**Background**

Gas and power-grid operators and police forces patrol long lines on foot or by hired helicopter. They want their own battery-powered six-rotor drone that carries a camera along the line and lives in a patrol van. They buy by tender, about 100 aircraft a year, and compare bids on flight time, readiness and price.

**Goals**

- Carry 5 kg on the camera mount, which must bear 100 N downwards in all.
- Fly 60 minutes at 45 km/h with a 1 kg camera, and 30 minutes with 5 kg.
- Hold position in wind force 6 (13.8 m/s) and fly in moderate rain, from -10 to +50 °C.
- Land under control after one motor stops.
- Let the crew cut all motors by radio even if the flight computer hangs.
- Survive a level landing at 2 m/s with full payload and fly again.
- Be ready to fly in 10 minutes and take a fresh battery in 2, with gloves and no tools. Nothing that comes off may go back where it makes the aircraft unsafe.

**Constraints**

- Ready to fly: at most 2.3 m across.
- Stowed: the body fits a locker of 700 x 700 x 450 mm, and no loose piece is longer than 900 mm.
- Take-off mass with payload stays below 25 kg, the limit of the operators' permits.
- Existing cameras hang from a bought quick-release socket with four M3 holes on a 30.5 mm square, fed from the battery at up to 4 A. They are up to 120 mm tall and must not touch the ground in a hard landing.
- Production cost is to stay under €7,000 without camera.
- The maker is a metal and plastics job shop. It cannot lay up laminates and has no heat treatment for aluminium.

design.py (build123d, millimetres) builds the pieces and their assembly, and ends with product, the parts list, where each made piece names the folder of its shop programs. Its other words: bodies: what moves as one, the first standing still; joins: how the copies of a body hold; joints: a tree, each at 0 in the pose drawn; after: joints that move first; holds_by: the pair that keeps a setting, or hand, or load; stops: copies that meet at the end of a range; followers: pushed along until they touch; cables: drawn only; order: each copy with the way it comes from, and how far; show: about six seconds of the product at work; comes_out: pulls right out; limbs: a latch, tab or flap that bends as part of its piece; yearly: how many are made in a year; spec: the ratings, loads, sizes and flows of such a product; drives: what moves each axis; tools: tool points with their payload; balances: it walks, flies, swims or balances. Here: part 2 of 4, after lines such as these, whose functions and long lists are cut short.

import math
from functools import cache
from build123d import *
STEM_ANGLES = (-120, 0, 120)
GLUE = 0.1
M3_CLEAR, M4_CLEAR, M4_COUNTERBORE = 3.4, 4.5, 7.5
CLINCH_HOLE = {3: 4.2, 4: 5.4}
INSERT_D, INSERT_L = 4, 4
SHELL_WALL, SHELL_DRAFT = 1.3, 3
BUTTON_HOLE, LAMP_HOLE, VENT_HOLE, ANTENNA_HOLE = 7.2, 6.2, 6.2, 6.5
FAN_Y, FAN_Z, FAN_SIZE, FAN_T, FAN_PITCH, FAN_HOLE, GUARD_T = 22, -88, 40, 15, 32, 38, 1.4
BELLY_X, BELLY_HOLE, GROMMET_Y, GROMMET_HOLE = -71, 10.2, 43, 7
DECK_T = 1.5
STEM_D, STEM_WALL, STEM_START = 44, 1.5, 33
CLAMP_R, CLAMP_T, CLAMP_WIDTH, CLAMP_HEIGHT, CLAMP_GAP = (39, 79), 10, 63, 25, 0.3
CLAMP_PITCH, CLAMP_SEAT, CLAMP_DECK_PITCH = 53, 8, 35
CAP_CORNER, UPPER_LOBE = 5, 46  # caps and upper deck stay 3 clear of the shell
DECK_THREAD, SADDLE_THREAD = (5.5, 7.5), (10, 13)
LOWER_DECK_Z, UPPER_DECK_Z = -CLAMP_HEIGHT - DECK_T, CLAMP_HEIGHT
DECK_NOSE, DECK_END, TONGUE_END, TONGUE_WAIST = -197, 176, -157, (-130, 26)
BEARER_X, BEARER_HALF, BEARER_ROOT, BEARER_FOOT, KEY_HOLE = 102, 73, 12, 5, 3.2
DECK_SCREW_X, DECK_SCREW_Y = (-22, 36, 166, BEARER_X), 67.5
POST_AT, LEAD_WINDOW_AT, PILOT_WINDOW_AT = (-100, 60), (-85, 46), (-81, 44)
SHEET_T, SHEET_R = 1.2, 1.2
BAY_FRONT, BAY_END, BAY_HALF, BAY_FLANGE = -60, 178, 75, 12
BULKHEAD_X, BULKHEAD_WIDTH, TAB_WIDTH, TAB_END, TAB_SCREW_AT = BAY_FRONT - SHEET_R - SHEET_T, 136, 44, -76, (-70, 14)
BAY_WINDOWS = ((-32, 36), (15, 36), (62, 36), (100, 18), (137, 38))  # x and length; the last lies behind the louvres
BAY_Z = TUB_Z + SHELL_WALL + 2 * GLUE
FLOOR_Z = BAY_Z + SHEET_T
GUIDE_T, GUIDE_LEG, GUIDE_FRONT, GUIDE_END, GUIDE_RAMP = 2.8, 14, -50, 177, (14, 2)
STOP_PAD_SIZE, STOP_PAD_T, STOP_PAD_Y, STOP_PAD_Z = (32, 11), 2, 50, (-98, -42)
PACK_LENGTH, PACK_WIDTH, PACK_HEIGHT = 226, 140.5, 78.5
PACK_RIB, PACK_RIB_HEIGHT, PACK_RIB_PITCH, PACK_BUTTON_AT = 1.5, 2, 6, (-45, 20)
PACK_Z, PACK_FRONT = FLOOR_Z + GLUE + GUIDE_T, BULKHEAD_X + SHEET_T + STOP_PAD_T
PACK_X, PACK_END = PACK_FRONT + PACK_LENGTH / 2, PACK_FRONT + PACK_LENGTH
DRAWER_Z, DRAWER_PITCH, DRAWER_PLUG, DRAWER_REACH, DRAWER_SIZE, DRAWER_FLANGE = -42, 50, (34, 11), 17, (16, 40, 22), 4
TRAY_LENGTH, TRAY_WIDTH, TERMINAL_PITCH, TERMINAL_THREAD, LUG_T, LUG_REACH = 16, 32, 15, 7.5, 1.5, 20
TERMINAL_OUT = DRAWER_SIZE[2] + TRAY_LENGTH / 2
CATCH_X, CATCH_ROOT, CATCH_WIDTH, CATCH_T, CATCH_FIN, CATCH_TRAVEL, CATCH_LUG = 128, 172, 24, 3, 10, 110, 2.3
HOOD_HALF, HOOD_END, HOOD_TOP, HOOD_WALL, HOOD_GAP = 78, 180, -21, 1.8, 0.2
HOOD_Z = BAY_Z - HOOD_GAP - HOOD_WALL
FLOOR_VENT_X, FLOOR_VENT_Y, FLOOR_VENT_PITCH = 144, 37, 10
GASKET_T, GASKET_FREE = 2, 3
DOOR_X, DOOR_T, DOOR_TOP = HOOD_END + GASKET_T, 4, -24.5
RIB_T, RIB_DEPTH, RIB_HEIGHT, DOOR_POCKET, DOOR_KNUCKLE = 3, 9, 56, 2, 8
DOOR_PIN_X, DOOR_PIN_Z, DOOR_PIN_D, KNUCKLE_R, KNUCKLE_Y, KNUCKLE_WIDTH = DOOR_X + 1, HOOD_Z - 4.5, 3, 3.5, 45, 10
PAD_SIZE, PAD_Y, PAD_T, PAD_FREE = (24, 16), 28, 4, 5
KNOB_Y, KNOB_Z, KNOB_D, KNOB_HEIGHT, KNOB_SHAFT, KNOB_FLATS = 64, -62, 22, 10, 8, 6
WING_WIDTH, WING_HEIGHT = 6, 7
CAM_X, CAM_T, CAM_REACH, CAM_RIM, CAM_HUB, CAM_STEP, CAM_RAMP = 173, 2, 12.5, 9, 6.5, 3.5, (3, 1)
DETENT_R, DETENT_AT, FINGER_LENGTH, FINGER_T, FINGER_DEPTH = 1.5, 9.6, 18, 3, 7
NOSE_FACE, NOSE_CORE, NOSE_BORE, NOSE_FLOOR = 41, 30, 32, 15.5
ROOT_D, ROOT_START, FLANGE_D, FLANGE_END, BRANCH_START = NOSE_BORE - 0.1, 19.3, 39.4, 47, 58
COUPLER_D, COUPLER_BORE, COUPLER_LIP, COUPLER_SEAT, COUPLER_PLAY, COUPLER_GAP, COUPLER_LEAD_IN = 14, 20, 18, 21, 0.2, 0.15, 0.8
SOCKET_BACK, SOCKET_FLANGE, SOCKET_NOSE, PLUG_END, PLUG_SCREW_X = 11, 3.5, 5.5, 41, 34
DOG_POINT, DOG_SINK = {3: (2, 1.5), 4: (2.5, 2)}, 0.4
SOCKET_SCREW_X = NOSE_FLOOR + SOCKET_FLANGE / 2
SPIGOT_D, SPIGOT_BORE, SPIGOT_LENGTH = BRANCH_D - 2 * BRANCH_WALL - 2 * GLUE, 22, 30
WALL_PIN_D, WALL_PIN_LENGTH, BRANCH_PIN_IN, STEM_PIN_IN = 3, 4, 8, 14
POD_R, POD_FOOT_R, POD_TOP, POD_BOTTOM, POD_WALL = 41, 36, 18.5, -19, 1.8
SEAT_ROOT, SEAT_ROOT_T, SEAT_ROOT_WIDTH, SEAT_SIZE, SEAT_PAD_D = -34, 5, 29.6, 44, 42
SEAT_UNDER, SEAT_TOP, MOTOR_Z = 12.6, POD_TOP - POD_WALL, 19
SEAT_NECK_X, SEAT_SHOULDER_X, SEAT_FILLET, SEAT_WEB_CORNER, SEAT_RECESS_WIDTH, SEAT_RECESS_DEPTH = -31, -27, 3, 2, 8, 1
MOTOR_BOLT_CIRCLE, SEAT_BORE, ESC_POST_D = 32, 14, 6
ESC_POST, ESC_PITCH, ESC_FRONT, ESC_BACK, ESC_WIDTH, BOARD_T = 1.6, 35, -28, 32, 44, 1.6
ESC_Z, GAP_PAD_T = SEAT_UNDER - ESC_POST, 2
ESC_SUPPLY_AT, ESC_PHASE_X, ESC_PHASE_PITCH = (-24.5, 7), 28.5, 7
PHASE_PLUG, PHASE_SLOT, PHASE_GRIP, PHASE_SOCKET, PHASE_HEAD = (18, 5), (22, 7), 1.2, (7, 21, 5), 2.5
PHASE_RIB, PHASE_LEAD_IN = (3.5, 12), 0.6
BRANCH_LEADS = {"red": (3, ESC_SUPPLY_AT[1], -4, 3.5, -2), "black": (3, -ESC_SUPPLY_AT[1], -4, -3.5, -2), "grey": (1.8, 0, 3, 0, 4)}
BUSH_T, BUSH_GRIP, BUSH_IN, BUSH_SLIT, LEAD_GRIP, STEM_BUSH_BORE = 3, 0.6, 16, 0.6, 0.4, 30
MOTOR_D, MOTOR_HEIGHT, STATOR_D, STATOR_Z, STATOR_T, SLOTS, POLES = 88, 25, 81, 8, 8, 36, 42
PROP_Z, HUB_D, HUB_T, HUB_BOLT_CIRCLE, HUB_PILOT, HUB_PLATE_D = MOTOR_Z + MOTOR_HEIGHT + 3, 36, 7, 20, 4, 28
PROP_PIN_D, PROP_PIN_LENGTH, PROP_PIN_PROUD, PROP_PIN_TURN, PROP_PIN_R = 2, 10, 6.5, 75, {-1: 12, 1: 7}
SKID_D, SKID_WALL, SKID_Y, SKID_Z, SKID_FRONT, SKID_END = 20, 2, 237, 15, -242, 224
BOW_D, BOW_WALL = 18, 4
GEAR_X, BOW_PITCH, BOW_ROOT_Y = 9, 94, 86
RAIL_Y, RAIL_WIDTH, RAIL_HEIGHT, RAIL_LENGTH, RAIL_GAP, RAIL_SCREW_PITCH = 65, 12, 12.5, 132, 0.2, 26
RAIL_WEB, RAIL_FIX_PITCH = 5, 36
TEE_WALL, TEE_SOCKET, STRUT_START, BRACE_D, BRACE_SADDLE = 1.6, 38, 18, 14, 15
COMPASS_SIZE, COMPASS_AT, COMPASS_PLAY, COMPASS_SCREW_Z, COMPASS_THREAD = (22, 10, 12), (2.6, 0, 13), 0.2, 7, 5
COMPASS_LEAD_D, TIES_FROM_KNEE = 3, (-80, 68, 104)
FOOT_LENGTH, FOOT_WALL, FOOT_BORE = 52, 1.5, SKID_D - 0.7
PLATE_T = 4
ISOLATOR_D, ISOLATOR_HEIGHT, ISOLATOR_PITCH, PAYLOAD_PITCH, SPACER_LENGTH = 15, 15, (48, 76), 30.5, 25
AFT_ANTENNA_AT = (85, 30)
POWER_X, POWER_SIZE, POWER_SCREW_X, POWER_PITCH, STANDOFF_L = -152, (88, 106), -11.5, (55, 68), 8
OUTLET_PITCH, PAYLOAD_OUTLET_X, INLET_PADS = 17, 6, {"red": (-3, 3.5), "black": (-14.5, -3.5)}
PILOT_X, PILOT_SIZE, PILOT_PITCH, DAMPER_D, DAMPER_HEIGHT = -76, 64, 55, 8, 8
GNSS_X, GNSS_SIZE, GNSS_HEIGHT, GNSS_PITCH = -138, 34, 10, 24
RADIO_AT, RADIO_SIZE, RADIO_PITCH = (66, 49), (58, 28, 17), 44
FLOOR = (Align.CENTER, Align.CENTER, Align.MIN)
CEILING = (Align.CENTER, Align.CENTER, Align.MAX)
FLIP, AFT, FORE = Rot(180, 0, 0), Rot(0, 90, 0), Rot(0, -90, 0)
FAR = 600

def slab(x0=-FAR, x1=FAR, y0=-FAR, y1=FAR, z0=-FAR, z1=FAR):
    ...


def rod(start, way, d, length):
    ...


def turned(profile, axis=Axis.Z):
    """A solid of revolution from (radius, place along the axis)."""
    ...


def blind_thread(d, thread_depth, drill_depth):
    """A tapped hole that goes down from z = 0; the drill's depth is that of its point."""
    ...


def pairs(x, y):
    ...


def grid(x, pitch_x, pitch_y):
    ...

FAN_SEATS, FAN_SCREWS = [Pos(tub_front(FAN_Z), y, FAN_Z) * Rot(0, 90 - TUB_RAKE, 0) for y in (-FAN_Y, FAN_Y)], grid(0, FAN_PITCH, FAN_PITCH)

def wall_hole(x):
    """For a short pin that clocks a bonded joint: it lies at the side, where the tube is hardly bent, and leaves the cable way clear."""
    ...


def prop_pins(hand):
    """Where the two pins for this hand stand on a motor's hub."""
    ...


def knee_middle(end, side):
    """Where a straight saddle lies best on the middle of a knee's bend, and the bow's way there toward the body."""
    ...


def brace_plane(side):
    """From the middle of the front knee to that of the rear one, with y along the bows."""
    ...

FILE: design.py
def make_knee_brace():
    """A short tube with an open saddle at each end, bonded between the bows' knees."""
    plane, bore = brace_plane(-1), BOW_D + 6 * GLUE
    seats = [(plane.to_local_coords(at), plane.to_local_coords(at + way), end) for end in (-1, 1) for at, way in [knee_middle(end, -1)]]
    seats = [Plane(at, x_dir=Vector(on.Y - at.Y, at.X - on.X, 0) * -end, z_dir=(on.X - at.X, on.Y - at.Y, 0)) for at, on, end in seats]
    span = seats[1].origin.X
    with BuildPart() as brace:
        add(rod((4, 0, 0), (1, 0, 0), BRACE_D, span - 8))
        with BuildSketch(*seats):
            Circle(bore / 2 + TEE_WALL)
            split(bisect_by=Plane.YZ.offset(2))
        extrude(amount=BRACE_SADDLE / 2, both=True)
        add(rod((0, 0, 0), (1, 0, 0), BRACE_D - 2 * TEE_WALL, span), mode=Mode.SUBTRACT)
        with Locations(*seats):
            Cylinder(bore / 2, 2 * BRACE_SADDLE, mode=Mode.SUBTRACT)
    return brace.part


def foot_outside():
    r = SKID_D / 2 + FOOT_WALL
    with BuildPart() as foot:
        add(turned([(0, -3), (r - 2, -3), (r, -1), (r, FOOT_LENGTH - 3), (0, FOOT_LENGTH - 3)], Axis.X))
        with BuildSketch(Plane.XY.offset(-6)):
            with Locations((FOOT_LENGTH / 2 - 3, 0)):
                SlotOverall(FOOT_LENGTH - 4, 15)
        extrude(amount=6 - SKID_Z, taper=10)
    return foot.part


def make_skid_foot():
    """A rubber cap with a sole, stretched over the skid's end."""
    with BuildPart() as foot:
        add(foot_outside())
        add(rod((0, 0, 0), (1, 0, 0), FOOT_BORE, FOOT_LENGTH), mode=Mode.SUBTRACT)
    return foot.part


def rail(clamp_hole, web_hole):
    """Half of the clamp for both bows, lying on its side; the bows' axes lie on y = 0."""
    with BuildPart() as half:
        with BuildSketch() as side:
            with Locations((0, RAIL_GAP)):
                Rectangle(RAIL_LENGTH, RAIL_HEIGHT - RAIL_GAP, align=(Align.CENTER, Align.MIN))
            fillet(side.vertices(), 1.5)
            with GridLocations(BOW_PITCH, 0, 2, 1):
                Circle(BOW_D / 2, mode=Mode.SUBTRACT)
            RectangleRounded(BOW_PITCH - RAIL_SCREW_PITCH - 12, 2 * (RAIL_HEIGHT - RAIL_WEB), 5, mode=Mode.SUBTRACT)
        extrude(amount=RAIL_WIDTH / 2, both=True)
        for holes, d in ((RAIL_HOLES, clamp_hole), (WEB_HOLES, web_hole)):
            for x in holes:
                add(rod((x, 0, 0), (0, 1, 0), d, RAIL_HEIGHT), mode=Mode.SUBTRACT)
    return half.part


def make_gear_rail():
    """Screwed under the bay; tapped M4 for the cap."""
    return rail(4, M4_CLEAR)


def make_gear_cap():
    """Tapped M4 for the payload hanger."""
    return rail(M4_CLEAR, 4)


# ======================================================================= Frame
RAIL_HOLES = [(end * BOW_PITCH + way * RAIL_SCREW_PITCH) / 2 for end in (-1, 1) for way in (-1, 1)]
WEB_HOLES = [end * RAIL_FIX_PITCH / 2 for end in (-1, 1)]
GEAR_SCREWS, RAIL_SCREWS = ([p for x in holes for p in pairs(GEAR_X + x, RAIL_Y)] for holes in (RAIL_HOLES, WEB_HOLES))
DECK_SCREWS = [p for x in DECK_SCREW_X for p in pairs(x, DECK_SCREW_Y)]
CLAMP_SCREWS, FRAME_SCREWS = ([tuple(Vector(p).rotate(Axis.Z, a))[:2] for a in STEM_ANGLES for r in CLAMP_R for p in pairs(r, pitch / 2)] for pitch in (CLAMP_PITCH, CLAMP_DECK_PITCH))
BEARER_SCREWS, KEY_SCREWS = pairs(BEARER_X, CLAMP_PITCH / 2), [tuple(Vector(CLAMP_R[0], 0).rotate(Axis.Z, a))[:2] for a in STEM_ANGLES]
TAB_SCREWS, DRAWER_SCREWS = pairs(*TAB_SCREW_AT), (-DRAWER_PITCH / 2, DRAWER_PITCH / 2)
RADIO_SCREWS = [(x + way * RADIO_PITCH / 2, y) for x, y in pairs(*RADIO_AT) for way in (-1, 1)]
POWER_SCREWS, PILOT_SCREWS = grid(POWER_X + POWER_SCREW_X, *POWER_PITCH), grid(PILOT_X, PILOT_PITCH, PILOT_PITCH)
ISOLATORS, PAYLOAD_SCREWS = grid(GEAR_X, *ISOLATOR_PITCH), grid(GEAR_X, PAYLOAD_PITCH, PAYLOAD_PITCH)
GNSS_SCREWS, ESC_SCREWS = pairs(GNSS_X, GNSS_PITCH / 2), grid(0, ESC_PITCH, ESC_PITCH)


def pierce(points, d):
    with Locations(*points):
        Circle(d / 2, mode=Mode.SUBTRACT)


def window(points, length, width, r=5):
    with Locations(*points):
        RectangleRounded(length, width, r, mode=Mode.SUBTRACT)


def mirrored(points):
    return [*((x, -y) for x, y in points[::-1]), *points][::-1]


def stem_lobes(width):
    with PolarLocations(0, len(STEM_ANGLES)):
        Rectangle(CLAMP_R[1] + CLAMP_T / 2, width, align=(Align.MIN, Align.CENTER))


def lobe_windows():
    with PolarLocations(sum(CLAMP_R) / 2, len(STEM_ANGLES)):
        RectangleRounded(CLAMP_R[1] - CLAMP_R[0] - CLAMP_T - 10, 20, 6, mode=Mode.SUBTRACT)


def make_lower_deck():
    """Roof of the battery bay and floor of the avionics; the battery leads lift out through its long window, with the power board they are on."""
    with BuildPart() as deck:
        with BuildSketch() as plan:
            Polygon(*mirrored([(DECK_NOSE, POWER_PITCH[1] / 2 + 7), (POST_AT[0], POST_AT[1] + 8), (-50, BAY_HALF - 1), (DECK_END, BAY_HALF - 1)]), align=None)
            stem_lobes(CLAMP_WIDTH)
            fillet(plan.vertices(), 4)
            lobe_windows()
            window([(0, 0)], 36, 36, 17)
            window([(POWER_X + 21, 0)], 102, 44, 8)
            window(pairs(*LEAD_WINDOW_AT), 18, 36, 6)
            window([(132, 0), *pairs(132, 41)], 68, 34, 8)
            window(pairs(*RADIO_AT), 30, 20, 6)
            pierce(POWER_SCREWS, CLINCH_HOLE[3])
            pierce(FRAME_SCREWS + KEY_SCREWS + DECK_SCREWS + TAB_SCREWS + RADIO_SCREWS + pairs(*POST_AT), M3_CLEAR)
        extrude(amount=DECK_T)
    return deck.part


def make_upper_deck():
    corner = Vector(CLAMP_R[1] + CLAMP_T / 2, UPPER_LOBE / 2).rotate(Axis.Z, STEM_ANGLES[2])
    with BuildPart() as deck:
        with BuildSketch() as plan:
            Polygon(*mirrored([(TONGUE_END, 17), TONGUE_WAIST, (POST_AT[0] - 3, POST_AT[1] + 7), (corner.X, corner.Y), (-5, 50), (CLAMP_R[0], UPPER_LOBE / 2 - 3)]), align=None)
            stem_lobes(UPPER_LOBE)
            fillet(plan.vertices(), 3)
            lobe_windows()
            window([(0, 0)], 36, 36, 17)
            window([(PILOT_X, 0)], 40, 50, 8)
            window(pairs(*PILOT_WINDOW_AT), 36, 12, 5)
            pierce(FRAME_SCREWS + PILOT_SCREWS + GNSS_SCREWS + pairs(*POST_AT), M3_CLEAR)
        extrude(amount=DECK_T)
    return deck.part


def clamp_half(corner=0):
    """Half of a stem's clamp, lying on its side, tapped M3 for a deck; the gap lets the screws draw it onto the stem."""
    with BuildPart() as half:
        with BuildSketch() as side:
            with Locations((0, CLAMP_GAP)):
                Rectangle(CLAMP_WIDTH, CLAMP_HEIGHT - CLAMP_GAP, align=(Align.CENTER, Align.MIN))
            if corner:
                chamfer(side.vertices().group_by(Axis.Y)[-1], corner)
            fillet(side.vertices(), 1)
            Circle(STEM_D / 2, mode=Mode.SUBTRACT)
        extrude(amount=CLAMP_T / 2, both=True)
        with Locations(Plane.ZX.offset(CLAMP_HEIGHT)):
            with GridLocations(0, CLAMP_DECK_PITCH, 1, 2):
                add(blind_thread(3, *DECK_THREAD), mode=Mode.SUBTRACT)
    return half.part


def cap_threads():
    return [Plane((x, CLAMP_GAP, 0), z_dir=(0, -1, 0)) * blind_thread(4, *SADDLE_THREAD) for x in (-CLAMP_PITCH / 2, CLAMP_PITCH / 2)]


def make_stem_saddle():
    """Tapped M4 for the cap, and M3 through its middle for the key screw."""
    with BuildPart() as saddle:
        add(clamp_half())
        add([*cap_threads(), rod((0, 0, 0), (0, 1, 0), 3, CLAMP_HEIGHT)], mode=Mode.SUBTRACT)
    return saddle.part


def make_bay_bearer():
    """A saddle with two arms: it hangs the rear of the battery bay from the tail stem."""
    foot, root = CLAMP_HEIGHT - BEARER_FOOT, CLAMP_HEIGHT - BEARER_ROOT
    with BuildPart() as bearer:
        with BuildSketch() as side:
            Polygon((0, CLAMP_GAP), (CLAMP_WIDTH / 2, CLAMP_GAP), (CLAMP_WIDTH / 2, root), (DECK_SCREW_Y - 7, foot), (BEARER_HALF, foot), (BEARER_HALF, CLAMP_HEIGHT), (0, CLAMP_HEIGHT), align=None)
            fillet(side.vertices().filter_by(lambda v: root - 1 < v.Y < CLAMP_HEIGHT - 1 and v.X < DECK_SCREW_Y), 5)
            fillet(side.vertices().filter_by(lambda v: v.X > DECK_SCREW_Y or (v.X > 1 and v.Y < 1)), 1)
            mirror(about=Plane.YZ)
            Circle(STEM_D / 2, mode=Mode.SUBTRACT)
        extrude(amount=CLAMP_T / 2, both=True)
        add([*cap_threads(), *(rod((x, 0, 0), (0, 1, 0), M3_CLEAR, CLAMP_HEIGHT) for x in (-DECK_SCREW_Y, DECK_SCREW_Y))], mode=Mode.SUBTRACT)
    return bearer.part


def make_stem_cap():
    with BuildPart() as cap:
        add(clamp_half(CAP_CORNER))
        with Locations(Plane.ZX.offset(CLAMP_HEIGHT)):
            with GridLocations(0, CLAMP_PITCH, 1, 2):
                CounterBoreHole(M4_CLEAR / 2, M4_COUNTERBORE / 2, CLAMP_HEIGHT - CLAMP_SEAT)
    return cap.part


def folded(points):
    """The section of a sheet whose outside runs through these corners, anticlockwise."""
    with BuildLine(mode=Mode.PRIVATE) as outside:
        FilletPolyline(*points, radius=SHEET_R + SHEET_T)
    return Face(outside.wire().offset_2d(SHEET_T, side=Side.LEFT, kind=Kind.INTERSECTION))


BAY_HEIGHT = LOWER_DECK_Z - BAY_Z


def bay_floor():
    """The flat part of the bay's floor."""
    with BuildSketch(mode=Mode.PRIVATE) as floor:
        with Locations((BAY_FRONT, 0)):
            Rectangle(BAY_END - BAY_FRONT, 2 * (BAY_HALF - SHEET_R - SHEET_T), align=(Align.MIN, Align.CENTER))
        window([p for x in (-24, 32, 88) for p in pairs(x, 32)], 46, 40, 8)
        window(pairs(FLOOR_VENT_X, FLOOR_VENT_Y), 46, 30, 8)
        window([(BAY_END, 0)], 2 * (BAY_END - CATCH_X + 2), CATCH_WIDTH + 2, 2)
        pierce(RAIL_SCREWS, CLINCH_HOLE[4])
    return floor.sketch


def bay_wall_openings():
    """Windows and the latch slot, as (x, height above the bay's underside)."""
    with BuildSketch(mode=Mode.PRIVATE) as openings:
        for x, length in BAY_WINDOWS:
            with Locations((x, BAY_HEIGHT / 2)):
                RectangleRounded(length, BAY_HEIGHT - 26, 8)
        with Locations((CAM_X + 0.05, KNOB_Z - BAY_Z)):
            RectangleRounded(CAM_T + 1, 2 * CAM_RIM + 1, 0.8, align=(Align.MAX, Align.CENTER))
    return openings.sketch


BULKHEAD_HEIGHT = BAY_HEIGHT - 4


def bulkhead_openings():
    """For the pack's plug, the socket's screws and the air, as (y, height above the bay's underside)."""
    with BuildSketch(mode=Mode.PRIVATE) as openings:
        with Locations((0, DRAWER_Z - BAY_Z)):
            RectangleRounded(*(size + 3 for size in DRAWER_PLUG), 1.5)
            with Locations(*((y, 0) for y in DRAWER_SCREWS)):
                Circle(M3_CLEAR / 2)
        with Locations((0, BAY_HEIGHT / 2 - 2)):
            with GridLocations(60, 0, 2, 1):
                RectangleRounded(44, 32, 8)
    return openings.sketch


def make_battery_bay():
    """A channel that hangs from the lower deck and carries the landing gear; its bulkhead, screwed to the deck by a tab, stops the pack and holds its socket."""
    with BuildPart() as bay:
        with BuildSketch(Plane.YZ.offset(BAY_FRONT)):
            edge = BAY_HALF - BAY_FLANGE
            add(folded([(-edge, BAY_HEIGHT), (-BAY_HALF, BAY_HEIGHT), (-BAY_HALF, 0), (BAY_HALF, 0), (BAY_HALF, BAY_HEIGHT), (edge, BAY_HEIGHT)]))
            Rectangle(2 * (BAY_HALF - SHEET_R - SHEET_T), 4 * SHEET_T, mode=Mode.SUBTRACT)
        extrude(amount=BAY_END - BAY_FRONT, dir=(1, 0, 0))
        extrude(bay_floor(), SHEET_T)
        inner = BULKHEAD_X + SHEET_T
        for width, corners in ((BULKHEAD_WIDTH, [(BULKHEAD_X, BULKHEAD_HEIGHT), (BULKHEAD_X, 0), (BAY_FRONT + 2, 0)]),
                               (TAB_WIDTH, [(inner, BULKHEAD_HEIGHT - 2), (inner, BAY_HEIGHT), (TAB_END, BAY_HEIGHT)])):
            with BuildSketch(Plane.XZ):
                add(folded(corners))
            extrude(amount=width / 2, both=True)
        extrude(Plane.YZ.offset(BULKHEAD_X) * bulkhead_openings(), SHEET_T, mode=Mode.SUBTRACT)
        extrude(Plane.XZ * bay_wall_openings(), BAY_HALF + 1, both=True, mode=Mode.SUBTRACT)
        with Locations(*((x, y, BAY_HEIGHT) for x, y in DECK_SCREWS + TAB_SCREWS)):
            Cylinder(CLINCH_HOLE[3] / 2, 4 * SHEET_T, mode=Mode.SUBTRACT)
    return bay.part


GUIDE_Y = BAY_HALF - SHEET_T - GLUE


def make_pack_guide():
    """An angle, bonded into each of the bay's four corners, which leave the pack 1.3 of play in height and width; it is ramped at the mouth, and its holes clear the nuts above and below."""
    run, drop = GUIDE_RAMP
    nuts = [([(x, GUIDE_Y - DECK_SCREW_Y) for x in DECK_SCREW_X], 7), ([(GEAR_X + x, GUIDE_Y - RAIL_Y) for x in WEB_HOLES], 8.6)]
    with BuildPart() as leg:
        with BuildSketch(Plane.XZ):
            Polygon((GUIDE_FRONT, 0), (GUIDE_END, 0), (GUIDE_END, GUIDE_T - drop), (GUIDE_END - run, GUIDE_T), (GUIDE_FRONT, GUIDE_T), align=None)
        extrude(amount=-GUIDE_LEG)
        for places, d in nuts:
            with Locations(*places):
                Cylinder(d / 2, GUIDE_T, align=FLOOR, mode=Mode.SUBTRACT)
    with BuildPart() as guide:
        add(leg.part)
        mirror(about=Plane((0, 0, 0), z_dir=(0, 1, -1)))
        split(bisect_by=Plane((0, 0.8, 0), z_dir=(0, 1, 1)))
    return guide.part


def pad(size, thickness):
    with BuildPart() as block:
        with BuildSketch():
            RectangleRounded(*size, 3)
        extrude(amount=thickness)
    return block.part


def make_stop_pad():
    """Keeps the pack's case off the bulkhead."""
    return pad(STOP_PAD_SIZE, STOP_PAD_T)


def make_battery_pad():
    """On the door; drawn at its free thickness."""
    return pad(PAD_SIZE, PAD_FREE)


def make_door_gasket():
    """Drawn at its free thickness, as (y, z) of the body."""
    with BuildPart() as gasket:
        with BuildSketch():
            with Locations((0, HOOD_Z + 0.5)):
                RectangleRounded(2 * HOOD_HALF - 1, DOOR_TOP - HOOD_Z - 1, 5, align=(Align.CENTER, Align.MIN))
            with Locations((0, FLOOR_Z + 1)):
                RectangleRounded(2 * BAY_HALF - 4, LOWER_DECK_Z - FLOOR_Z - 4, 3, align=(Align.CENTER, Align.MIN), mode=Mode.SUBTRACT)
        extrude(amount=GASKET_FREE)
    return gasket.part


KNOB_GAP, KNOB_RING_BORE, KNOB_RING_CORD = 2, 9, 2.5
KNOB_SHOULDER = DOOR_X + DOOR_T + KNOB_GAP - CAM_X
KNOB_FOOT, KNOB_TOP, KNOB_THREAD, WASHER_T = 0.2 - CAM_T, KNOB_SHOULDER + KNOB_HEIGHT, (9, 12), 0.8
KNOB_PROFILE = [(KNOB_SHAFT / 2 - 0.3, KNOB_FOOT), (KNOB_SHAFT / 2, KNOB_FOOT + 0.3), (KNOB_SHAFT / 2, KNOB_SHOULDER), (KNOB_D / 2 - 0.5, KNOB_SHOULDER),
                (KNOB_D / 2, KNOB_SHOULDER + 0.5), (KNOB_D / 2, KNOB_TOP - 2), (KNOB_D / 2 - 2, KNOB_TOP)]


def make_latch_knob():
    """A quarter-turn knob whose wing lies level when it is locked; two flats drive the cam, which a screw holds against the shoulder at z = 0."""
    with BuildPart() as knob:
        add(turned([(0, KNOB_FOOT), *KNOB_PROFILE, (0, KNOB_TOP)]))
        with GridLocations(KNOB_FLATS + 4, 0, 2, 1):
            Box(4, KNOB_SHAFT, CAM_T, align=CEILING, mode=Mode.SUBTRACT)
        with Locations(*((0, side * (WING_WIDTH + KNOB_D) / 2, KNOB_TOP) for side in (-1, 1))):
            Box(KNOB_D, KNOB_D, WING_HEIGHT, align=CEILING, mode=Mode.SUBTRACT)
        with Locations(Pos(0, 0, KNOB_FOOT) * FLIP):
            add(blind_thread(4, *KNOB_THREAD), mode=Mode.SUBTRACT)
    return knob.part


def make_latch_cam():
    """Its blade passes right through the bay's wall, and its bevelled edge draws the door onto the gasket. That edge and the step in its rim meet the door's post."""
    with BuildPart() as cam:
        with BuildSketch():
            Circle(CAM_REACH)
            with Locations((0, -CAM_HUB)):
                Rectangle(CAM_REACH, 2 * CAM_HUB - 1, align=(Align.MIN, Align.MIN), mode=Mode.INTERSECT)
            add(Face(Wire.make_circle(CAM_RIM)) & Face.make_rect(2 * CAM_RIM, 2 * CAM_RIM, Plane((0, CAM_RIM - CAM_STEP, 0))))
            Circle(CAM_HUB)
            with PolarLocations(DETENT_AT, 2, 90, 180):
                Rectangle(2 * DETENT_R, 2 * DETENT_R, rotation=45, mode=Mode.SUBTRACT)
            add(Face(Wire.make_circle(KNOB_SHAFT / 2 + 0.1)) & Face.make_rect(KNOB_FLATS + 0.2, 2 * KNOB_SHAFT), mode=Mode.SUBTRACT)
        extrude(amount=CAM_T)
        run, rise = CAM_RAMP
        split(bisect_by=Plane((0, run - CAM_HUB, CAM_T), z_dir=(0, rise, -run)))
    return cam.part


def make_payload_hanger():
    """Ties the two gear caps together and carries the isolators; its two tails hold the aft antennas below the battery."""
    with BuildPart() as hanger:
        with BuildSketch() as plan:
            with Locations((GEAR_X, 0)):
                Rectangle(RAIL_FIX_PITCH + 14, 2 * RAIL_Y + RAIL_WIDTH)
                Rectangle(ISOLATOR_PITCH[0] + 24, 2 * RAIL_Y - RAIL_WIDTH - 8)
            with Locations(*pairs(GEAR_X, AFT_ANTENNA_AT[1])):
                Rectangle(AFT_ANTENNA_AT[0] - GEAR_X + 7, 14, align=(Align.MIN, Align.CENTER))
            fillet(plan.vertices(), 4)
            window(pairs(GEAR_X, 46), 22, 18, 6)
            window([(GEAR_X, 0)], PAYLOAD_PITCH + 14, PAYLOAD_PITCH + 14, 7)
            pierce(RAIL_SCREWS, M4_CLEAR)
            pierce(ISOLATORS, M4_CLEAR)
            pierce(pairs(*AFT_ANTENNA_AT), ANTENNA_HOLE)
        extrude(amount=PLATE_T)
    return hanger.part


def make_payload_plate():
    """Presses the isolators; the mount hangs from it through the hanger's window, so the payload stays aboard even if they tear."""
    with BuildPart() as plate:
        with BuildSketch():
            with Locations((GEAR_X, 0)):
                RectangleRounded(*(pitch + ISOLATOR_D + 1 for pitch in ISOLATOR_PITCH), 8)
            pierce([(GEAR_X, 0)], 22)
            window(pairs(GEAR_X, 33), 22, 14, 6)
            pierce(PAYLOAD_SCREWS, M3_CLEAR)
            pierce(ISOLATORS, M4_CLEAR)
        extrude(amount=PLATE_T)
    return plate.part


MOTOR_SCREWS = [tuple(Vector(MOTOR_BOLT_CIRCLE / 2, 0).rotate(Axis.Z, 90 * k))[:2] for k in range(4)]
SEAT_END = SEAT_ROOT - SPIGOT_LENGTH
M4_HEAD, M4_HEAD_DEPTH = 8.96, 2.48


def seat_plate():
    with BuildSketch(mode=Mode.PRIVATE) as plate:
        half, neck = SEAT_SIZE / 2, SEAT_ROOT_WIDTH / 2
        Polygon(*mirrored([(SEAT_ROOT, neck), (SEAT_NECK_X, neck), (SEAT_SHOULDER_X, half), (half, half)]), align=None)
        fillet(plate.vertices().filter_by(lambda v: v.X > SEAT_ROOT + 1), 4.5)
    return plate.sketch


def seat_root():
    """Web and spigot, in plan."""
    with BuildSketch(mode=Mode.PRIVATE) as root:
        with Locations((SEAT_END, 0)):
            Rectangle(SPIGOT_LENGTH + SEAT_ROOT_T, SEAT_ROOT_WIDTH, align=(Align.MIN, Align.CENTER))
        fillet(root.vertices().group_by(Axis.X)[-1], SEAT_WEB_CORNER)
    return root.sketch


def seat_recess():
    """Clears the ends of the speed controller's leads."""
    with BuildPart(mode=Mode.PRIVATE) as recess:
        with BuildSketch(Plane.XY.offset(SEAT_UNDER + SEAT_RECESS_DEPTH)):
            with Locations((ESC_SUPPLY_AT[0], 0)):
                SlotCenterToCenter(2 * ESC_SUPPLY_AT[1], SEAT_RECESS_WIDTH, rotation=90)
        extrude(amount=-SEAT_RECESS_DEPTH - SEAT_FILLET)
        fillet(recess.edges().group_by(Axis.Z)[-1], SEAT_FILLET)
    return recess.part


def make_motor_seat():
    """Bonded and pinned in the branch; the motor stands on its pad and the speed controller is cooled by its underside."""
    with BuildPart() as seat:
        with Locations((0, 0, SEAT_UNDER)):
            Box(FAR, FAR, SEAT_TOP - SEAT_UNDER, align=FLOOR)
        extrude(Plane.XY.offset(SEAT_UNDER) * seat_root(), SEAT_UNDER + SEAT_ROOT_WIDTH / 2, dir=(0, 0, -1))
        foot = seat.faces().filter_by(Plane.XY).sort_by(Axis.Z)[1].inner_wires()[0]
        fillet(foot.edges().sort_by(Axis.X)[1:], SEAT_FILLET)
        extrude(seat_plate(), FAR, both=True, mode=Mode.INTERSECT)
        with BuildSketch(Plane.YZ):
            Circle(SEAT_ROOT_WIDTH / 2)
            Rectangle(FAR, FAR, align=(Align.CENTER, Align.MIN))
        extrude(amount=FAR, both=True, mode=Mode.INTERSECT)
        with Locations((0, 0, SEAT_TOP)):
            Cylinder(SEAT_PAD_D / 2, MOTOR_Z - SEAT_TOP, align=FLOOR)
        with Locations(*((x, y, ESC_Z) for x, y in ESC_SCREWS)):
            Cylinder(ESC_POST_D / 2, ESC_POST, align=FLOOR)
        add(turned([(0, SEAT_ROOT), (SPIGOT_D / 2, SEAT_ROOT), (SPIGOT_D / 2, SEAT_END + 0.6), (SPIGOT_D / 2 - 0.6, SEAT_END), (0, SEAT_END)], Axis.X))
        add(rod((SEAT_END, 0, 0), (1, 0, 0), SPIGOT_BORE, SPIGOT_LENGTH + SEAT_ROOT_T + 1), mode=Mode.SUBTRACT)
        add(seat_recess(), mode=Mode.SUBTRACT)
        with Locations(*((x, y, SEAT_UNDER) for x, y in MOTOR_SCREWS)):
            Cylinder(M4_CLEAR / 2, 10, align=FLOOR, mode=Mode.SUBTRACT)
            Cone(M4_HEAD / 2, 2, M4_HEAD_DEPTH, align=FLOOR, mode=Mode.SUBTRACT)
        with Locations(*ESC_SCREWS):
            Cylinder(1.5, 40, mode=Mode.SUBTRACT)
        Cylinder(SEAT_BORE / 2, 40, mode=Mode.SUBTRACT)
        add(wall_hole(SEAT_ROOT - BRANCH_PIN_IN), mode=Mode.SUBTRACT)
    return seat.part


def make_thermal_pad():
    """Drawn at its free thickness."""
    with BuildPart() as pad:
        with BuildSketch() as plan:
            Rectangle(SEAT_SIZE - 4, ESC_PITCH - 8)
            Rectangle(ESC_PITCH - 8, SEAT_SIZE - 4)
            fillet(plan.vertices(), 1.5)
        extrude(amount=GAP_PAD_T)
    return pad.part


def make_lead_bush():
    """Slit, so that it goes round the three leads of a finished controller; squeezed into the motor seat's bore, it takes the strain off their solder."""
    with BuildPart() as bush:
        with BuildSketch():
            Circle((SPIGOT_BORE + BUSH_GRIP) / 2)
            for d, y, z, *_ in BRANCH_LEADS.values():
                pierce([(y, z)], d - LEAD_GRIP)
                with Locations(Pos(y, z) * Rot(0, 0, math.degrees(math.atan2(z, y)))):
                    Rectangle(SPIGOT_BORE, BUSH_SLIT, align=(Align.MIN, Align.CENTER), mode=Mode.SUBTRACT)
        extrude(amount=BUSH_T)
    return bush.part

def make_stem_bush():
    """Squeezed into the stem's mouth, it keeps the leads off the sawn edge."""
    return ring(STEM_BUSH_BORE, STEM_D - 2 * STEM_WALL + BUSH_GRIP, BUSH_T)


def make_hub_plate():
    with BuildPart() as plate:
        with BuildSketch():
            Circle(HUB_PLATE_D / 2)
            Circle(HUB_PILOT / 2 + 0.25, mode=Mode.SUBTRACT)
            with PolarLocations(HUB_BOLT_CIRCLE / 2, 4, 45):
                Circle(M3_CLEAR / 2, mode=Mode.SUBTRACT)
        extrude(amount=DECK_T)
    return plate.part


# ======================================================================= Circuit boards, bare
def board(x0, x1, width, corner, screws, *lead_holes):
    with BuildPart() as bare:
        with BuildSketch():
            with Locations((x0, 0)):
                RectangleRounded(x1 - x0, width, corner, align=(Align.MIN, Align.CENTER))
            for holes in ((screws, 3.2), *lead_holes):
                pierce(*holes)
        extrude(amount=BOARD_T)
    return bare.part


ESC_CORNER, BOARD_CORNER = 8, 4


def make_speed_controller():
    leads = [*pairs(*ESC_SUPPLY_AT), *((ESC_PHASE_X, k * ESC_PHASE_PITCH) for k in (-1, 0, 1))]
    return board(ESC_FRONT, ESC_BACK, ESC_WIDTH, ESC_CORNER, ESC_SCREWS, (leads, 2.15))


# Width, height, length on the board, nose, grip of the plug, pitch of the poles
XT60, XT30 = (15.6, 8.4, 9, 7.5, 16, 7.2), (10.2, 5.2, 7.5, 6, 13, 5)
OUTLET_Y = [(k - 2.5) * OUTLET_PITCH for k in range(6)]
OUTLET_PAD_X, PAYLOAD_PAD_Y = POWER_SIZE[0] / 2 - XT60[2], XT30[2] - POWER_SIZE[1] / 2


def make_power_board():
    outlets = [(OUTLET_PAD_X, y + pole * XT60[5] / 2) for y in OUTLET_Y for pole in (-1, 1)]
    payload = [(PAYLOAD_OUTLET_X + pole * XT30[5] / 2, PAYLOAD_PAD_Y) for pole in (-1, 1)]
    return board(-POWER_SIZE[0] / 2, POWER_SIZE[0] / 2, POWER_SIZE[1], BOARD_CORNER, grid(POWER_SCREW_X, *POWER_PITCH), (INLET_PADS.values(), 4.4), (outlets, 2.7), (payload, 1.9))


def make_flight_controller():
    return board(-PILOT_SIZE / 2, PILOT_SIZE / 2, PILOT_SIZE, BOARD_CORNER, grid(0, PILOT_PITCH, PILOT_PITCH))


# ======================================================================= Bought: the motor
BEARING_BORE, BEARING_D, BEARING_WIDTH, BEARING_Z, BEARING_SPLIT = 15, 24, 5, (2, 14), 18
YOKE_BORE, YOKE_D, MAGNET_T, AIR_GAP = 58, 65, 1.8, 0.35
HUB_Z = PROP_Z - MOTOR_Z


def sectors(count, inner, outer, web, start=0):
    """Windows between spokes."""
    with BuildSketch(mode=Mode.PRIVATE) as windows:
        Circle(outer)
        Circle(inner, mode=Mode.SUBTRACT)
        with PolarLocations(0, count, start):
            Rectangle(outer + 1, web, align=(Align.MIN, Align.CENTER), mode=Mode.SUBTRACT)
    return windows.sketch


def make_motor_base():
    top, seat, land = BEARING_Z[1] + BEARING_WIDTH, BEARING_D / 2, BEARING_D / 2 - 1.2
    with BuildPart() as base:
        add(turned([(seat, 0), (POD_R - 0.5, 0), (POD_R + 1, 3.5), (POD_R - 0.5, 3.5), (POD_R - 1.5, 2), (20, 2), (20, STATOR_Z), (YOKE_BORE / 2, STATOR_Z),
                    (YOKE_BORE / 2, STATOR_Z + STATOR_T), (YOKE_BORE / 2 - 1.5, STATOR_Z + STATOR_T), (YOKE_BORE / 2 - 1.5, STATOR_Z + 2), (14, STATOR_Z + 2), (14, top),
                    (seat, top), (seat, BEARING_Z[1]), (land, BEARING_Z[1]), (land, BEARING_Z[0] + BEARING_WIDTH), (seat, BEARING_Z[0] + BEARING_WIDTH)]))
        extrude(sectors(6, 22, 36, 5, 30), 3, mode=Mode.SUBTRACT)
        with Locations(*MOTOR_SCREWS):
            Cylinder(2, 7, align=FLOOR, mode=Mode.SUBTRACT)
    return base.part


def make_motor_stator():
    with BuildPart() as stator:
        with BuildSketch(Plane.XY.offset(STATOR_Z)):
            with PolarLocations(0, SLOTS):
                Rectangle(STATOR_D / 2, 2.6, align=(Align.MIN, Align.CENTER))
            Circle(STATOR_D / 2, mode=Mode.INTERSECT)
            Circle(YOKE_D / 2)
            Circle(YOKE_BORE / 2, mode=Mode.SUBTRACT)
        extrude(amount=STATOR_T)
    return stator.part


def make_motor_winding():
    """36 coils, joined by their crossovers."""
    inner, length = YOKE_D / 2 + 0.3, (STATOR_D - YOKE_D) / 2 - 1.3
    with BuildPart() as winding:
        with BuildSketch(Plane.XY.offset(STATOR_Z - 2.5)):
            with PolarLocations(inner, SLOTS):
                Rectangle(length, 5.2, align=(Align.MIN, Align.CENTER))
        extrude(amount=STATOR_T + 5)
        add(turned([(inner - 1.5, STATOR_Z - 2), (inner + 1, STATOR_Z - 2), (inner + 1, STATOR_Z - 0.5), (inner - 1.5, STATOR_Z - 0.5)]))
        add(make_motor_stator(), mode=Mode.SUBTRACT)
    return winding.part


def make_motor_bell():
    """Iron ring, spoked top, hub with the propeller's pilot, and the hollow shaft with its retaining collar."""
    ring, shaft, under = STATOR_D / 2 + AIR_GAP + MAGNET_T, BEARING_BORE / 2, BEARING_Z[1] + BEARING_WIDTH
    with BuildPart() as bell:
        add(turned([(0, HUB_Z + HUB_T), (HUB_PILOT / 2, HUB_Z + HUB_T), (HUB_PILOT / 2, HUB_Z), (15, HUB_Z), (16, MOTOR_HEIGHT), (MOTOR_D / 2 - 3, MOTOR_HEIGHT - 2),
                    (MOTOR_D / 2, MOTOR_HEIGHT - 4.5), (MOTOR_D / 2, 4.5), (ring, 4.5), (ring, MOTOR_HEIGHT - 5.5), (ring - 2, MOTOR_HEIGHT - 4), (15, MOTOR_HEIGHT - 2.5),
                    (14, under + 1), (shaft + 1.2, under + 1), (shaft + 1.2, under), (shaft, under), (shaft, BEARING_Z[0]), (shaft + 1.2, BEARING_Z[0]),
                    (shaft + 1.2, 0.8), (5, 0.8), (5, under), (0, under)]))
        extrude(Plane.XY.offset(under) * sectors(6, 20, 35, 9), 10, mode=Mode.SUBTRACT)
        with Locations((0, 0, HUB_Z)):
            with PolarLocations(HUB_BOLT_CIRCLE / 2, 4, 45):
                Cylinder(1.5, 7, align=CEILING, mode=Mode.SUBTRACT)
        # One jig drills the pin holes of both hands; two of the four are used
        with Locations(*((*at, HUB_Z) for hand in (-1, 1) for at in prop_pins(hand))):
            Cylinder(PROP_PIN_D / 2, PROP_PIN_LENGTH - PROP_PIN_PROUD, align=CEILING, mode=Mode.SUBTRACT)
    return bell.part


def make_motor_magnets():
    """42 magnets in their bed of resin."""
    inner = STATOR_D / 2 + AIR_GAP
    with BuildPart() as magnets:
        with BuildSketch(Plane.XY.offset(STATOR_Z - 0.5)):
            Circle(inner + MAGNET_T)
            Circle(inner, mode=Mode.SUBTRACT)
            with PolarLocations(inner, POLES):
                Rectangle(2 * MAGNET_T - 0.8, 1, mode=Mode.SUBTRACT)
        extrude(amount=STATOR_T + 1)
    return magnets.part


def ring(bore, d, height):
    with BuildPart() as hoop:
        Cylinder(d / 2, height, align=FLOOR)
        Cylinder(bore / 2, height, align=FLOOR, mode=Mode.SUBTRACT)
    return hoop.part


# ======================================================================= Bought: fasteners
def screw(d, length, head, socket, socket_top, neck=0):
    tip = 0.12 * d
    with BuildPart() as bolt:
        add(turned([(0, -length), (d / 2 - tip, -length), (d / 2, tip - length), (d / 2, -neck), *head, (0, head[-1][1])]))
        with BuildSketch(Plane.XY.offset(socket_top)):
            RegularPolygon(socket / 2, 6, major_radius=False)
        extrude(amount=-0.35 * d, mode=Mode.SUBTRACT)
    return bolt.part


def button_screw(d, length):
    r, high = 0.95 * d, 0.55 * d
    return screw(d, length, [(r, 0), (r, 0.15 * high), (0.9 * r, 0.4 * high), (0.7 * r, 0.75 * high), (0.45 * r, high)], {3: 2, 4: 2.5, 5: 3}[d], high)


def cap_screw(length):
    return screw(4, length, [(3.5, 0), (3.5, 3.6), (3.15, 4)], 3, 4)


def sunk_screw(length):
    return screw(4, length, [(M4_HEAD / 2, 0)], 2.5, 0, M4_HEAD_DEPTH)


def tapping_screw(d=2.9, length=9.5):
    with BuildPart() as bolt:
        add(turned([(0, -length), (0.3, -length), (d / 2, 0.8 * d - length), (d / 2, 0), (2.75, 0), (2.75, 1.4), (1.8, 2.4), (0, 2.4)]))
        with Locations((0, 0, 2.4)):
            Box(2.8, 0.7, 1.4, align=CEILING, mode=Mode.SUBTRACT)
            Box(0.7, 2.8, 1.4, align=CEILING, mode=Mode.SUBTRACT)
    return bolt.part


def hexagon(across, height, bore=0, z=0):
    with BuildPart(mode=Mode.PRIVATE) as prism:
        with BuildSketch(Plane.XY.offset(z)):
            RegularPolygon(across / 2, 6, major_radius=False)
            if bore:
                Circle(bore / 2, mode=Mode.SUBTRACT)
        extrude(amount=height)
    return prism.part


def lock_nut(d):
    across, flats, high = {3: (5.5, 2.4, 4), 4: (7, 3, 5)}[d]
    with BuildPart() as nut:
        add(hexagon(across, flats, d))
        add(turned([(d / 2, flats), (0.47 * across, flats), (0.4 * across, high), (d / 2, high)]))
    return nut.part


def clinch_nut(d):
    body, high = {3: (6.3, 1.5), 4: (7.9, 2)}[d]
    return turned([(d / 2, -0.9), (CLINCH_HOLE[d] / 2, -0.9), (CLINCH_HOLE[d] / 2, 0), (body / 2, 0), (body / 2, high), (d / 2, high)])


def make_shell_insert():
    return turned([(1.5, 0), (INSERT_D / 2, 0), (INSERT_D / 2, -INSERT_L), (1.5, -INSERT_L)])


def o_ring(bore, cord):
    return Solid.make_torus((bore + cord) / 2, cord / 2)


def dog_screw(d, length):
    """ISO 4028, with its top at z = 0."""
    (dog, reach), r = DOG_POINT[d], d / 2
    with BuildPart() as bolt:
        add(turned([(0, -length), (dog / 2, -length), (dog / 2, reach - length), (r, reach + r - dog / 2 - length), (r, -0.4), (r - 0.4, 0), (0, 0)]))
        add(hexagon(r, 2, z=-2), mode=Mode.SUBTRACT)
    return bolt.part


def dog_tip(d, bore):
    """How far under the branch's axis a dog point stands, in a plug or socket that lies in this bore."""
    return (bore - COUPLER_PLAY) / 2 - DOG_POINT[d][1] - DOG_SINK


def dog_pocket(d, x, bore):
    r, floor, mouth = DOG_POINT[d][0] / 2 + 0.05, -dog_tip(d, bore), (COUPLER_PLAY - bore) / 2
    return Pos(x, 0, 0) * turned([(0, floor), (r, floor), (r, mouth + DOG_SINK), (r + DOG_SINK, mouth), (0, mouth)])


def dowel(d, length):
    return turned([(0, 0), (d / 2 - 0.3, 0), (d / 2, 0.3), (d / 2, length - 0.3), (d / 2 - 0.3, length), (0, length)])


def make_door_pin():
    """Ridges on its middle third bite into the hood's lug; the door turns on its smooth ends."""
    r, half = DOOR_PIN_D / 2, KNUCKLE_WIDTH / 2 + DOOR_KNUCKLE
    return turned([(0, -half), (r - 0.4, -half), (r, 0.4 - half), (r, half - 0.4), (r - 0.4, half), (0, half)])


def wall_pin():
    """A spring pin, driven flush: its outer end lies at z = 0."""
    r = WALL_PIN_D / 2
    return turned([(r - 0.6, -WALL_PIN_LENGTH), (r - 0.3, -WALL_PIN_LENGTH), (r, 0.5 - WALL_PIN_LENGTH), (r, -0.1), (r - 0.1, 0), (r - 0.6, 0)])


DAMPER_STUD, DAMPER_THREAD, ISOLATOR_STUD, ISOLATOR_THREAD = 6, 4, 10, 5


def rubber_mount(d, height, thread_d, stud, top):
    """A waisted rubber bobbin with a stud below; on top it has a stud of that length or, if negative, a tapped hole."""
    r = thread_d / 2
    return turned([(0, -stud), (r, -stud), (r, 0), (d / 2, 0), (d / 2, 1), (0.4 * d, height / 2), (d / 2, height - 1), (d / 2, height),
                   (r, height), (r, height + top), (0, height + top)])


# ======================================================================= Bought: electrics
def case(size, corner, holes=(), depth=5):
    """A box on z = 0 with M3 holes in its underside."""
    with BuildPart(mode=Mode.PRIVATE) as box:
        with BuildSketch():
            RectangleRounded(*size[:2], corner)
        extrude(amount=size[2])
        for hole in holes:
            with Locations(hole):
                Cylinder(1.5, depth, align=FLOOR, mode=Mode.SUBTRACT)
    return box.part


def keyed(width, height):
    """The section of a plug: two corners are cut so that it goes in one way only."""
    w, h, c = width / 2, height / 2, height / 3
    return Face(Wire.make_polygon([(-h, -w), (h, -w), (h, w - c), (h - c, w), (c - h, w), (-h, w - c)]))


def make_battery_pack():
    """With cooling ribs between the guides, its drawer plug, a lug beneath for the catch, webbing handles that lie flat on its top and its end, and its power button, sunk in that end."""
    lug = CATCH_X - CATCH_TRAVEL - PACK_X
    with BuildPart() as pack:
        Box(PACK_LENGTH, PACK_WIDTH, PACK_HEIGHT, align=FLOOR)
        fillet(pack.edges(), 3)
        with BuildSketch(Plane.YZ.shift_origin((0, 0, PACK_HEIGHT / 2))):
            with GridLocations(PACK_WIDTH / 2, 0, 2, 1):
                with GridLocations(PACK_RIB_PITCH, 0, 7, 1):
                    Rectangle(PACK_RIB, PACK_HEIGHT + 2 * PACK_RIB_HEIGHT)
            with GridLocations(0, PACK_RIB_PITCH, 1, 8):
                Rectangle(PACK_WIDTH + 2 * PACK_RIB_HEIGHT, PACK_RIB)
        extrude(amount=PACK_LENGTH / 2 - 8, both=True)
        with BuildSketch(Plane.YZ.offset(PACK_LENGTH / 2)):
            with Locations(PACK_BUTTON_AT):
                Circle(7)
                Circle(6, mode=Mode.SUBTRACT)
        extrude(amount=-1.5, mode=Mode.SUBTRACT)
        extrude(Plane((-PACK_LENGTH / 2, 0, DRAWER_Z - PACK_Z), (0, 0, 1), (-1, 0, 0)) * keyed(*DRAWER_PLUG), DRAWER_REACH - 1.5)
        extrude(pack.faces().sort_by(Axis.X)[0], 1.5, taper=27)
        add(slab(lug - 12, lug, -8, 8, -CATCH_LUG, 0))
        add(slab(-65, 65, -12.5, 12.5, PACK_HEIGHT, PACK_HEIGHT + 1.2))
        add(slab(PACK_LENGTH / 2, PACK_LENGTH / 2 + 3, -12.5, 12.5, 6, PACK_HEIGHT - 6))
    return pack.part


TERMINALS = pairs(BULKHEAD_X - TERMINAL_OUT, TERMINAL_PITCH / 2)


def make_ring_lug():
    """Crimped and sleeved on an 8 AWG lead, which leaves along -x."""
    with BuildPart() as lug:
        with BuildSketch():
            SlotCenterPoint((-3, 0), (0, 0), 10)
            Circle(2.65, mode=Mode.SUBTRACT)
        extrude(amount=LUG_T)
        add(rod((-LUG_REACH, 0, LUG_T / 2), (1, 0, 0), 8, LUG_REACH - TRAY_LENGTH / 2 - 1))
    return lug.part


def make_battery_socket():
    """Its insert floats by 1 in the flange, so the contacts carry none of the pack's weight; they are fully made over the last 4 of the way in.
    Its two M5 terminals lie between barriers, open from above."""
    with BuildPart() as socket:
        add(case((DRAWER_SIZE[0] + 2, DRAWER_PITCH + 8, DRAWER_FLANGE), 3))
        add(case(DRAWER_SIZE, 2))
        add(case((DRAWER_SIZE[0], TRAY_WIDTH, DRAWER_SIZE[2] + TRAY_LENGTH), 1))
        with Locations(*((0, y, TERMINAL_OUT) for _, y in TERMINALS)):
            Box(DRAWER_SIZE[0], TERMINAL_PITCH - 2, TRAY_LENGTH, align=(Align.MIN, Align.CENTER, Align.CENTER), mode=Mode.SUBTRACT)
            add(rod((0, 0, 0), (-1, 0, 0), 5, TERMINAL_THREAD), mode=Mode.SUBTRACT)
        extrude(keyed(*(size + 0.1 for size in DRAWER_PLUG)), DRAWER_REACH - STOP_PAD_T - SHEET_T + 1, mode=Mode.SUBTRACT)
        extrude(keyed(*(size + 2 for size in DRAWER_PLUG)), 2, taper=27, mode=Mode.SUBTRACT)
        with Locations(*pairs(0, DRAWER_PITCH / 2)):
            Cylinder(1.5, 2 * DRAWER_FLANGE, mode=Mode.SUBTRACT)
    return socket.part


GH_DEPTH, GH_HEIGHT, GH_GRIP, PLUG_GRIP = 4, 4.3, 3, 0.04


def xt_socket(width, height, length, nose, *_):
    """Lies on the board's edge, at x = 0, with its nose pointing out."""
    with BuildPart() as socket:
        Box(length, width, height, align=(Align.MAX, Align.CENTER, Align.MIN))
        extrude(Plane((0, 0, height / 2), (0, 0, -1), (1, 0, 0)) * keyed(width - 2.6, 0.7 * height), nose)
    return socket.part


def xt_plug(width, height, length, nose, grip, _):
    with BuildPart() as plug:
        mouth = Plane((0, 0, height / 2), (0, 0, -1), (1, 0, 0))
        extrude(mouth * keyed(width, height - 0.2), grip)
        extrude(mouth * keyed(width - 2.6 - PLUG_GRIP, 0.7 * height - PLUG_GRIP), nose, mode=Mode.SUBTRACT)
    return plug.part


def coupler_section(x, grow=0):
    """Round, with a flat for its key."""
    with BuildSketch(Plane.YZ.offset(x), mode=Mode.PRIVATE) as section:
        Circle(COUPLER_D / 2 + grow)
        split(bisect_by=Plane.ZX.offset(COUPLER_D / 2 + grow - 1.5), keep=Keep.BOTTOM)
    return section.sketch


def make_branch_socket():
    """The live half, with shrouded contacts; its flange lies on the floor of the fork's bore."""
    flange, back, face = (NOSE_BORE - COUPLER_PLAY) / 2, COUPLER_D / 2 + 1, NOSE_FLOOR + SOCKET_FLANGE
    with BuildPart() as socket:
        add(turned([(0, SOCKET_BACK), (back, SOCKET_BACK), (back, NOSE_FLOOR), (flange, NOSE_FLOOR), (flange, face), (0, face)], Axis.X))
        extrude(coupler_section(face), SOCKET_NOSE)
        chamfer(socket.edges().group_by(Axis.X)[-1], COUPLER_LEAD_IN)
        add(dog_pocket(3, SOCKET_SCREW_X, NOSE_BORE), mode=Mode.SUBTRACT)
    return socket.part


def make_branch_plug():
    """Small enough to be drawn through the motor seat and the branch on its leads."""
    body, front = (COUPLER_BORE - COUPLER_PLAY) / 2, (COUPLER_LIP - COUPLER_PLAY) / 2
    with BuildPart() as plug:
        add(turned([(0, ROOT_START), (front, ROOT_START), (front, COUPLER_SEAT), (body, COUPLER_SEAT), (body, PLUG_END), (0, PLUG_END)], Axis.X))
        extrude(coupler_section(ROOT_START, COUPLER_GAP), SOCKET_NOSE + 0.5, mode=Mode.SUBTRACT)
        chamfer(plug.faces().sort_by(Axis.X)[0].inner_wires()[0].edges(), COUPLER_LEAD_IN)
        add(dog_pocket(4, PLUG_SCREW_X, COUPLER_BORE), mode=Mode.SUBTRACT)
    return plug.part


def make_motor_plug():
    """Moulded on the motor's three leads. Its collar is squeezed into the cover's slot and its head laps over it, which keeps rain out of the pod;
    the rib on its head stands under the stator's carrier, which takes the push of mating."""
    with BuildPart() as plug:
        extrude(Plane.XY.offset(ESC_Z + 1) * keyed(*PHASE_PLUG), SEAT_TOP - ESC_Z - 1, dir=(0, 0, 1))
        chamfer(plug.edges().group_by(Axis.Z)[0], PHASE_LEAD_IN)
        for z, height, grow in ((SEAT_TOP, POD_WALL, PHASE_GRIP), (POD_TOP, PHASE_HEAD, 2.4)):
            with BuildSketch(Plane.XY.offset(z)):
                SlotOverall(*(size + grow for size in PHASE_SLOT), rotation=90)
            extrude(amount=height)
        with Locations((-1, 0, POD_TOP)):
            Box(*PHASE_RIB, MOTOR_Z + STATOR_Z - POD_TOP, align=(Align.MAX, Align.CENTER, Align.MIN))
    return plug.part


def make_motor_socket():
    """Stands on the back of the speed controller, and slides onto the motor's plug as that is screwed up."""
    with BuildPart() as socket:
        add(case(PHASE_SOCKET, 1))
        extrude(Plane.XY.offset(0.6) * keyed(*PHASE_PLUG), PHASE_SOCKET[2], dir=(0, 0, 1), mode=Mode.SUBTRACT)
        chamfer(socket.faces().sort_by(Axis.Z)[-1].inner_wires()[0].edges(), PHASE_LEAD_IN)
        with GridLocations(0, ESC_PHASE_PITCH, 1, 3):
            Cylinder(1, BOARD_T + 1, align=CEILING)
    return socket.part


def gh_nose(ways, grip=0):
    half = 0.625 * ways + 0.6 + grip / 2
    return slab(-3, 0, -half, half, 0.7, GH_HEIGHT - 0.7)


def gh_socket(ways):
    """A side-entry JST GH socket with its mouth at x = 0."""
    with BuildPart() as socket:
        Box(GH_DEPTH, 1.25 * ways + 3.25, GH_HEIGHT, align=(Align.MAX, Align.CENTER, Align.MIN))
        add(gh_nose(ways), mode=Mode.SUBTRACT)
    return socket.part


def gh_plug(ways):
    with BuildPart() as plug:
        add(gh_nose(ways, PLUG_GRIP))
        add(slab(0, GH_GRIP, -0.625 * ways - 1.2, 0.625 * ways + 1.2, 0.5, GH_HEIGHT - 0.5))
        add(slab(0.5, GH_GRIP, -1.5, 1.5, 1, GH_HEIGHT + 0.4))
    return plug.part


def radio(fins):
    with BuildPart() as unit:
        add(case(RADIO_SIZE, 3, [(way * RADIO_PITCH / 2, 0) for way in (-1, 1)]))
        with Locations((0, 0, RADIO_SIZE[2])):
            with GridLocations(0, RADIO_SIZE[1] / (fins + 1), 1, fins):
                Box(RADIO_SIZE[0] - 10, 2, 3, align=CEILING, mode=Mode.SUBTRACT)
    return unit.part


def make_satellite_receiver():
    with BuildPart() as unit:
        add(case((GNSS_SIZE, GNSS_SIZE, GNSS_HEIGHT - 4), 5, pairs(0, GNSS_PITCH / 2)))
        with Locations((0, 0, GNSS_HEIGHT - 4)):
            Box(25, 25, 4, align=FLOOR)
    return unit.part


def panel_part(barrel, inside, outside):
    """A part that goes through the shell's chin from outside (-z): its head and its threaded barrel."""
    return turned([(0, inside), (barrel / 2, inside), (barrel / 2, 0), *outside, (0, outside[-1][1])])


# Barrel, length inside, head; all are held by a thin nut
CHIN_PARTS = {"Arming button": (BUTTON_HOLE - 0.2, 14, [(5.5, 0), (5.5, -2), (3, -2), (3, -5)]),
              "Status lamp": (LAMP_HOLE - 0.2, 14, [(4.5, 0), (4.5, -1.5), (2, -2), (1.2, -4)]),
              "Vent plug": (VENT_HOLE - 0.2, 6, [(5, 0), (5, -3), (4, -4)]),
              "Antenna": (ANTENNA_HOLE - 0.2, 9, [(4.5, 0), (4.5, -8), (4, -9), (3.5, -30), (2, -32)])}
NUT_T = 2


def make_grommet():
    r = GROMMET_HOLE / 2
    return turned([(2.5, -1.2), (r + 1, -1.2), (r + 1, 0), (r, 0), (r, SHELL_WALL), (r + 1, SHELL_WALL), (r + 1, SHELL_WALL + 1.2), (2.5, SHELL_WALL + 1.2)])


BELLY_BARREL, BELLY_INSIDE, BELLY_OUTSIDE, BELLY_GRIP, ELBOW_Z, ELBOW_REACH = BELLY_HOLE - 0.2, 9, 5, 7, -16, 19


def make_belly_socket():
    """M8, to IEC 61076-2-104. It goes in from inside, so its finished lead passes no hole; z = 0 is the shell's outer face."""
    r, top = BELLY_BARREL / 2, SHELL_WALL + BELLY_INSIDE
    return turned([(0, top), (4.5, top), (4.5, SHELL_WALL + 2), (7, SHELL_WALL + 2), (7, SHELL_WALL), (r, SHELL_WALL), (r, -BELLY_OUTSIDE),
                   (4, -BELLY_OUTSIDE), (4, BELLY_GRIP - BELLY_OUTSIDE), (0, BELLY_GRIP - BELLY_OUTSIDE)])


def make_belly_plug():
    """Angled, with its lead along x; its coupling screw is drawn in one with it"""
    with BuildPart() as plug:
        tip, neck = BELLY_GRIP - BELLY_OUTSIDE - 1, -BELLY_OUTSIDE - 6
        add(turned([(0, tip), (4, tip), (4, -BELLY_OUTSIDE), (5, -BELLY_OUTSIDE), (5, neck), (4.5, neck), (4.5, ELBOW_Z - 3.5), (3.5, ELBOW_Z - 4.5), (0, ELBOW_Z - 4.5)]))
        with Locations((0, 0, ELBOW_Z)):
            add(turned([(0, 0), (3.8, 0), (3.8, 9), (2.8, ELBOW_REACH), (0, ELBOW_REACH)], Axis.X))
    return plug.part


def make_compass():
    """Potted, with its lead out of its top and a tapped brass insert in its side."""
    with BuildPart() as compass:
        add(case(COMPASS_SIZE, 2))
        add(rod((0, COMPASS_SIZE[1] / 2, COMPASS_SCREW_Z), (0, -1, 0), 3, COMPASS_THREAD), mode=Mode.SUBTRACT)
    return compass.part


LEAD_OFFSET = (BOW_D + COMPASS_LEAD_D) / 2


def make_cable_tie():
    """Drawn tight round a bow, and the lead that lies on its +x side."""
    spread = math.degrees(math.acos((BOW_D - COMPASS_LEAD_D) / 2 / LEAD_OFFSET))
    with BuildPart() as tie:
        with BuildSketch():
            for grow, mode in ((1, Mode.ADD), (0, Mode.SUBTRACT)):
                (a, b), (c, d) = ([Vector(x, 0) + Vector(size / 2 + grow, 0).rotate(Axis.Z, way * spread) for way in (1, -1)] for x, size in ((0, BOW_D), (LEAD_OFFSET, COMPASS_LEAD_D)))
                with BuildLine():
                    ThreePointArc(a, (-BOW_D / 2 - grow, 0), b)
                    Line(b, d)
                    ThreePointArc(d, (LEAD_OFFSET + COMPASS_LEAD_D / 2 + grow, 0), c)
                    Line(c, a)
                make_face(mode=mode)
        extrude(amount=1.25, both=True)
        with Locations(Rot(0, 0, 90) * Pos(BOW_D / 2 + 0.5, 0)):
            Box(3, 4, 4, align=(Align.MIN, Align.CENTER, Align.CENTER))
    return tie.part


def make_cooling_fan():
    """It blows along z, past the struts that carry its hub; the impeller is drawn in one with the frame"""
    with BuildPart() as fan:
        with BuildSketch():
            RectangleRounded(FAN_SIZE, FAN_SIZE, 3)
            pierce([(0, 0)], FAN_HOLE)
            pierce(FAN_SCREWS, M3_CLEAR)
        extrude(amount=FAN_T)
        with Locations((0, 0, FAN_T)):
            Cylinder(10, FAN_T - 1, align=CEILING)
            with PolarLocations(0, 2, 0, 180):
                Box(FAN_SIZE - 1, 1.6, 2, align=CEILING)
        with Locations((0, 0, FAN_T / 2 - 1)):
            with PolarLocations(13, 5):
                Box(9, 12, 0.9, rotation=(45, 0, 0))
    return fan.part
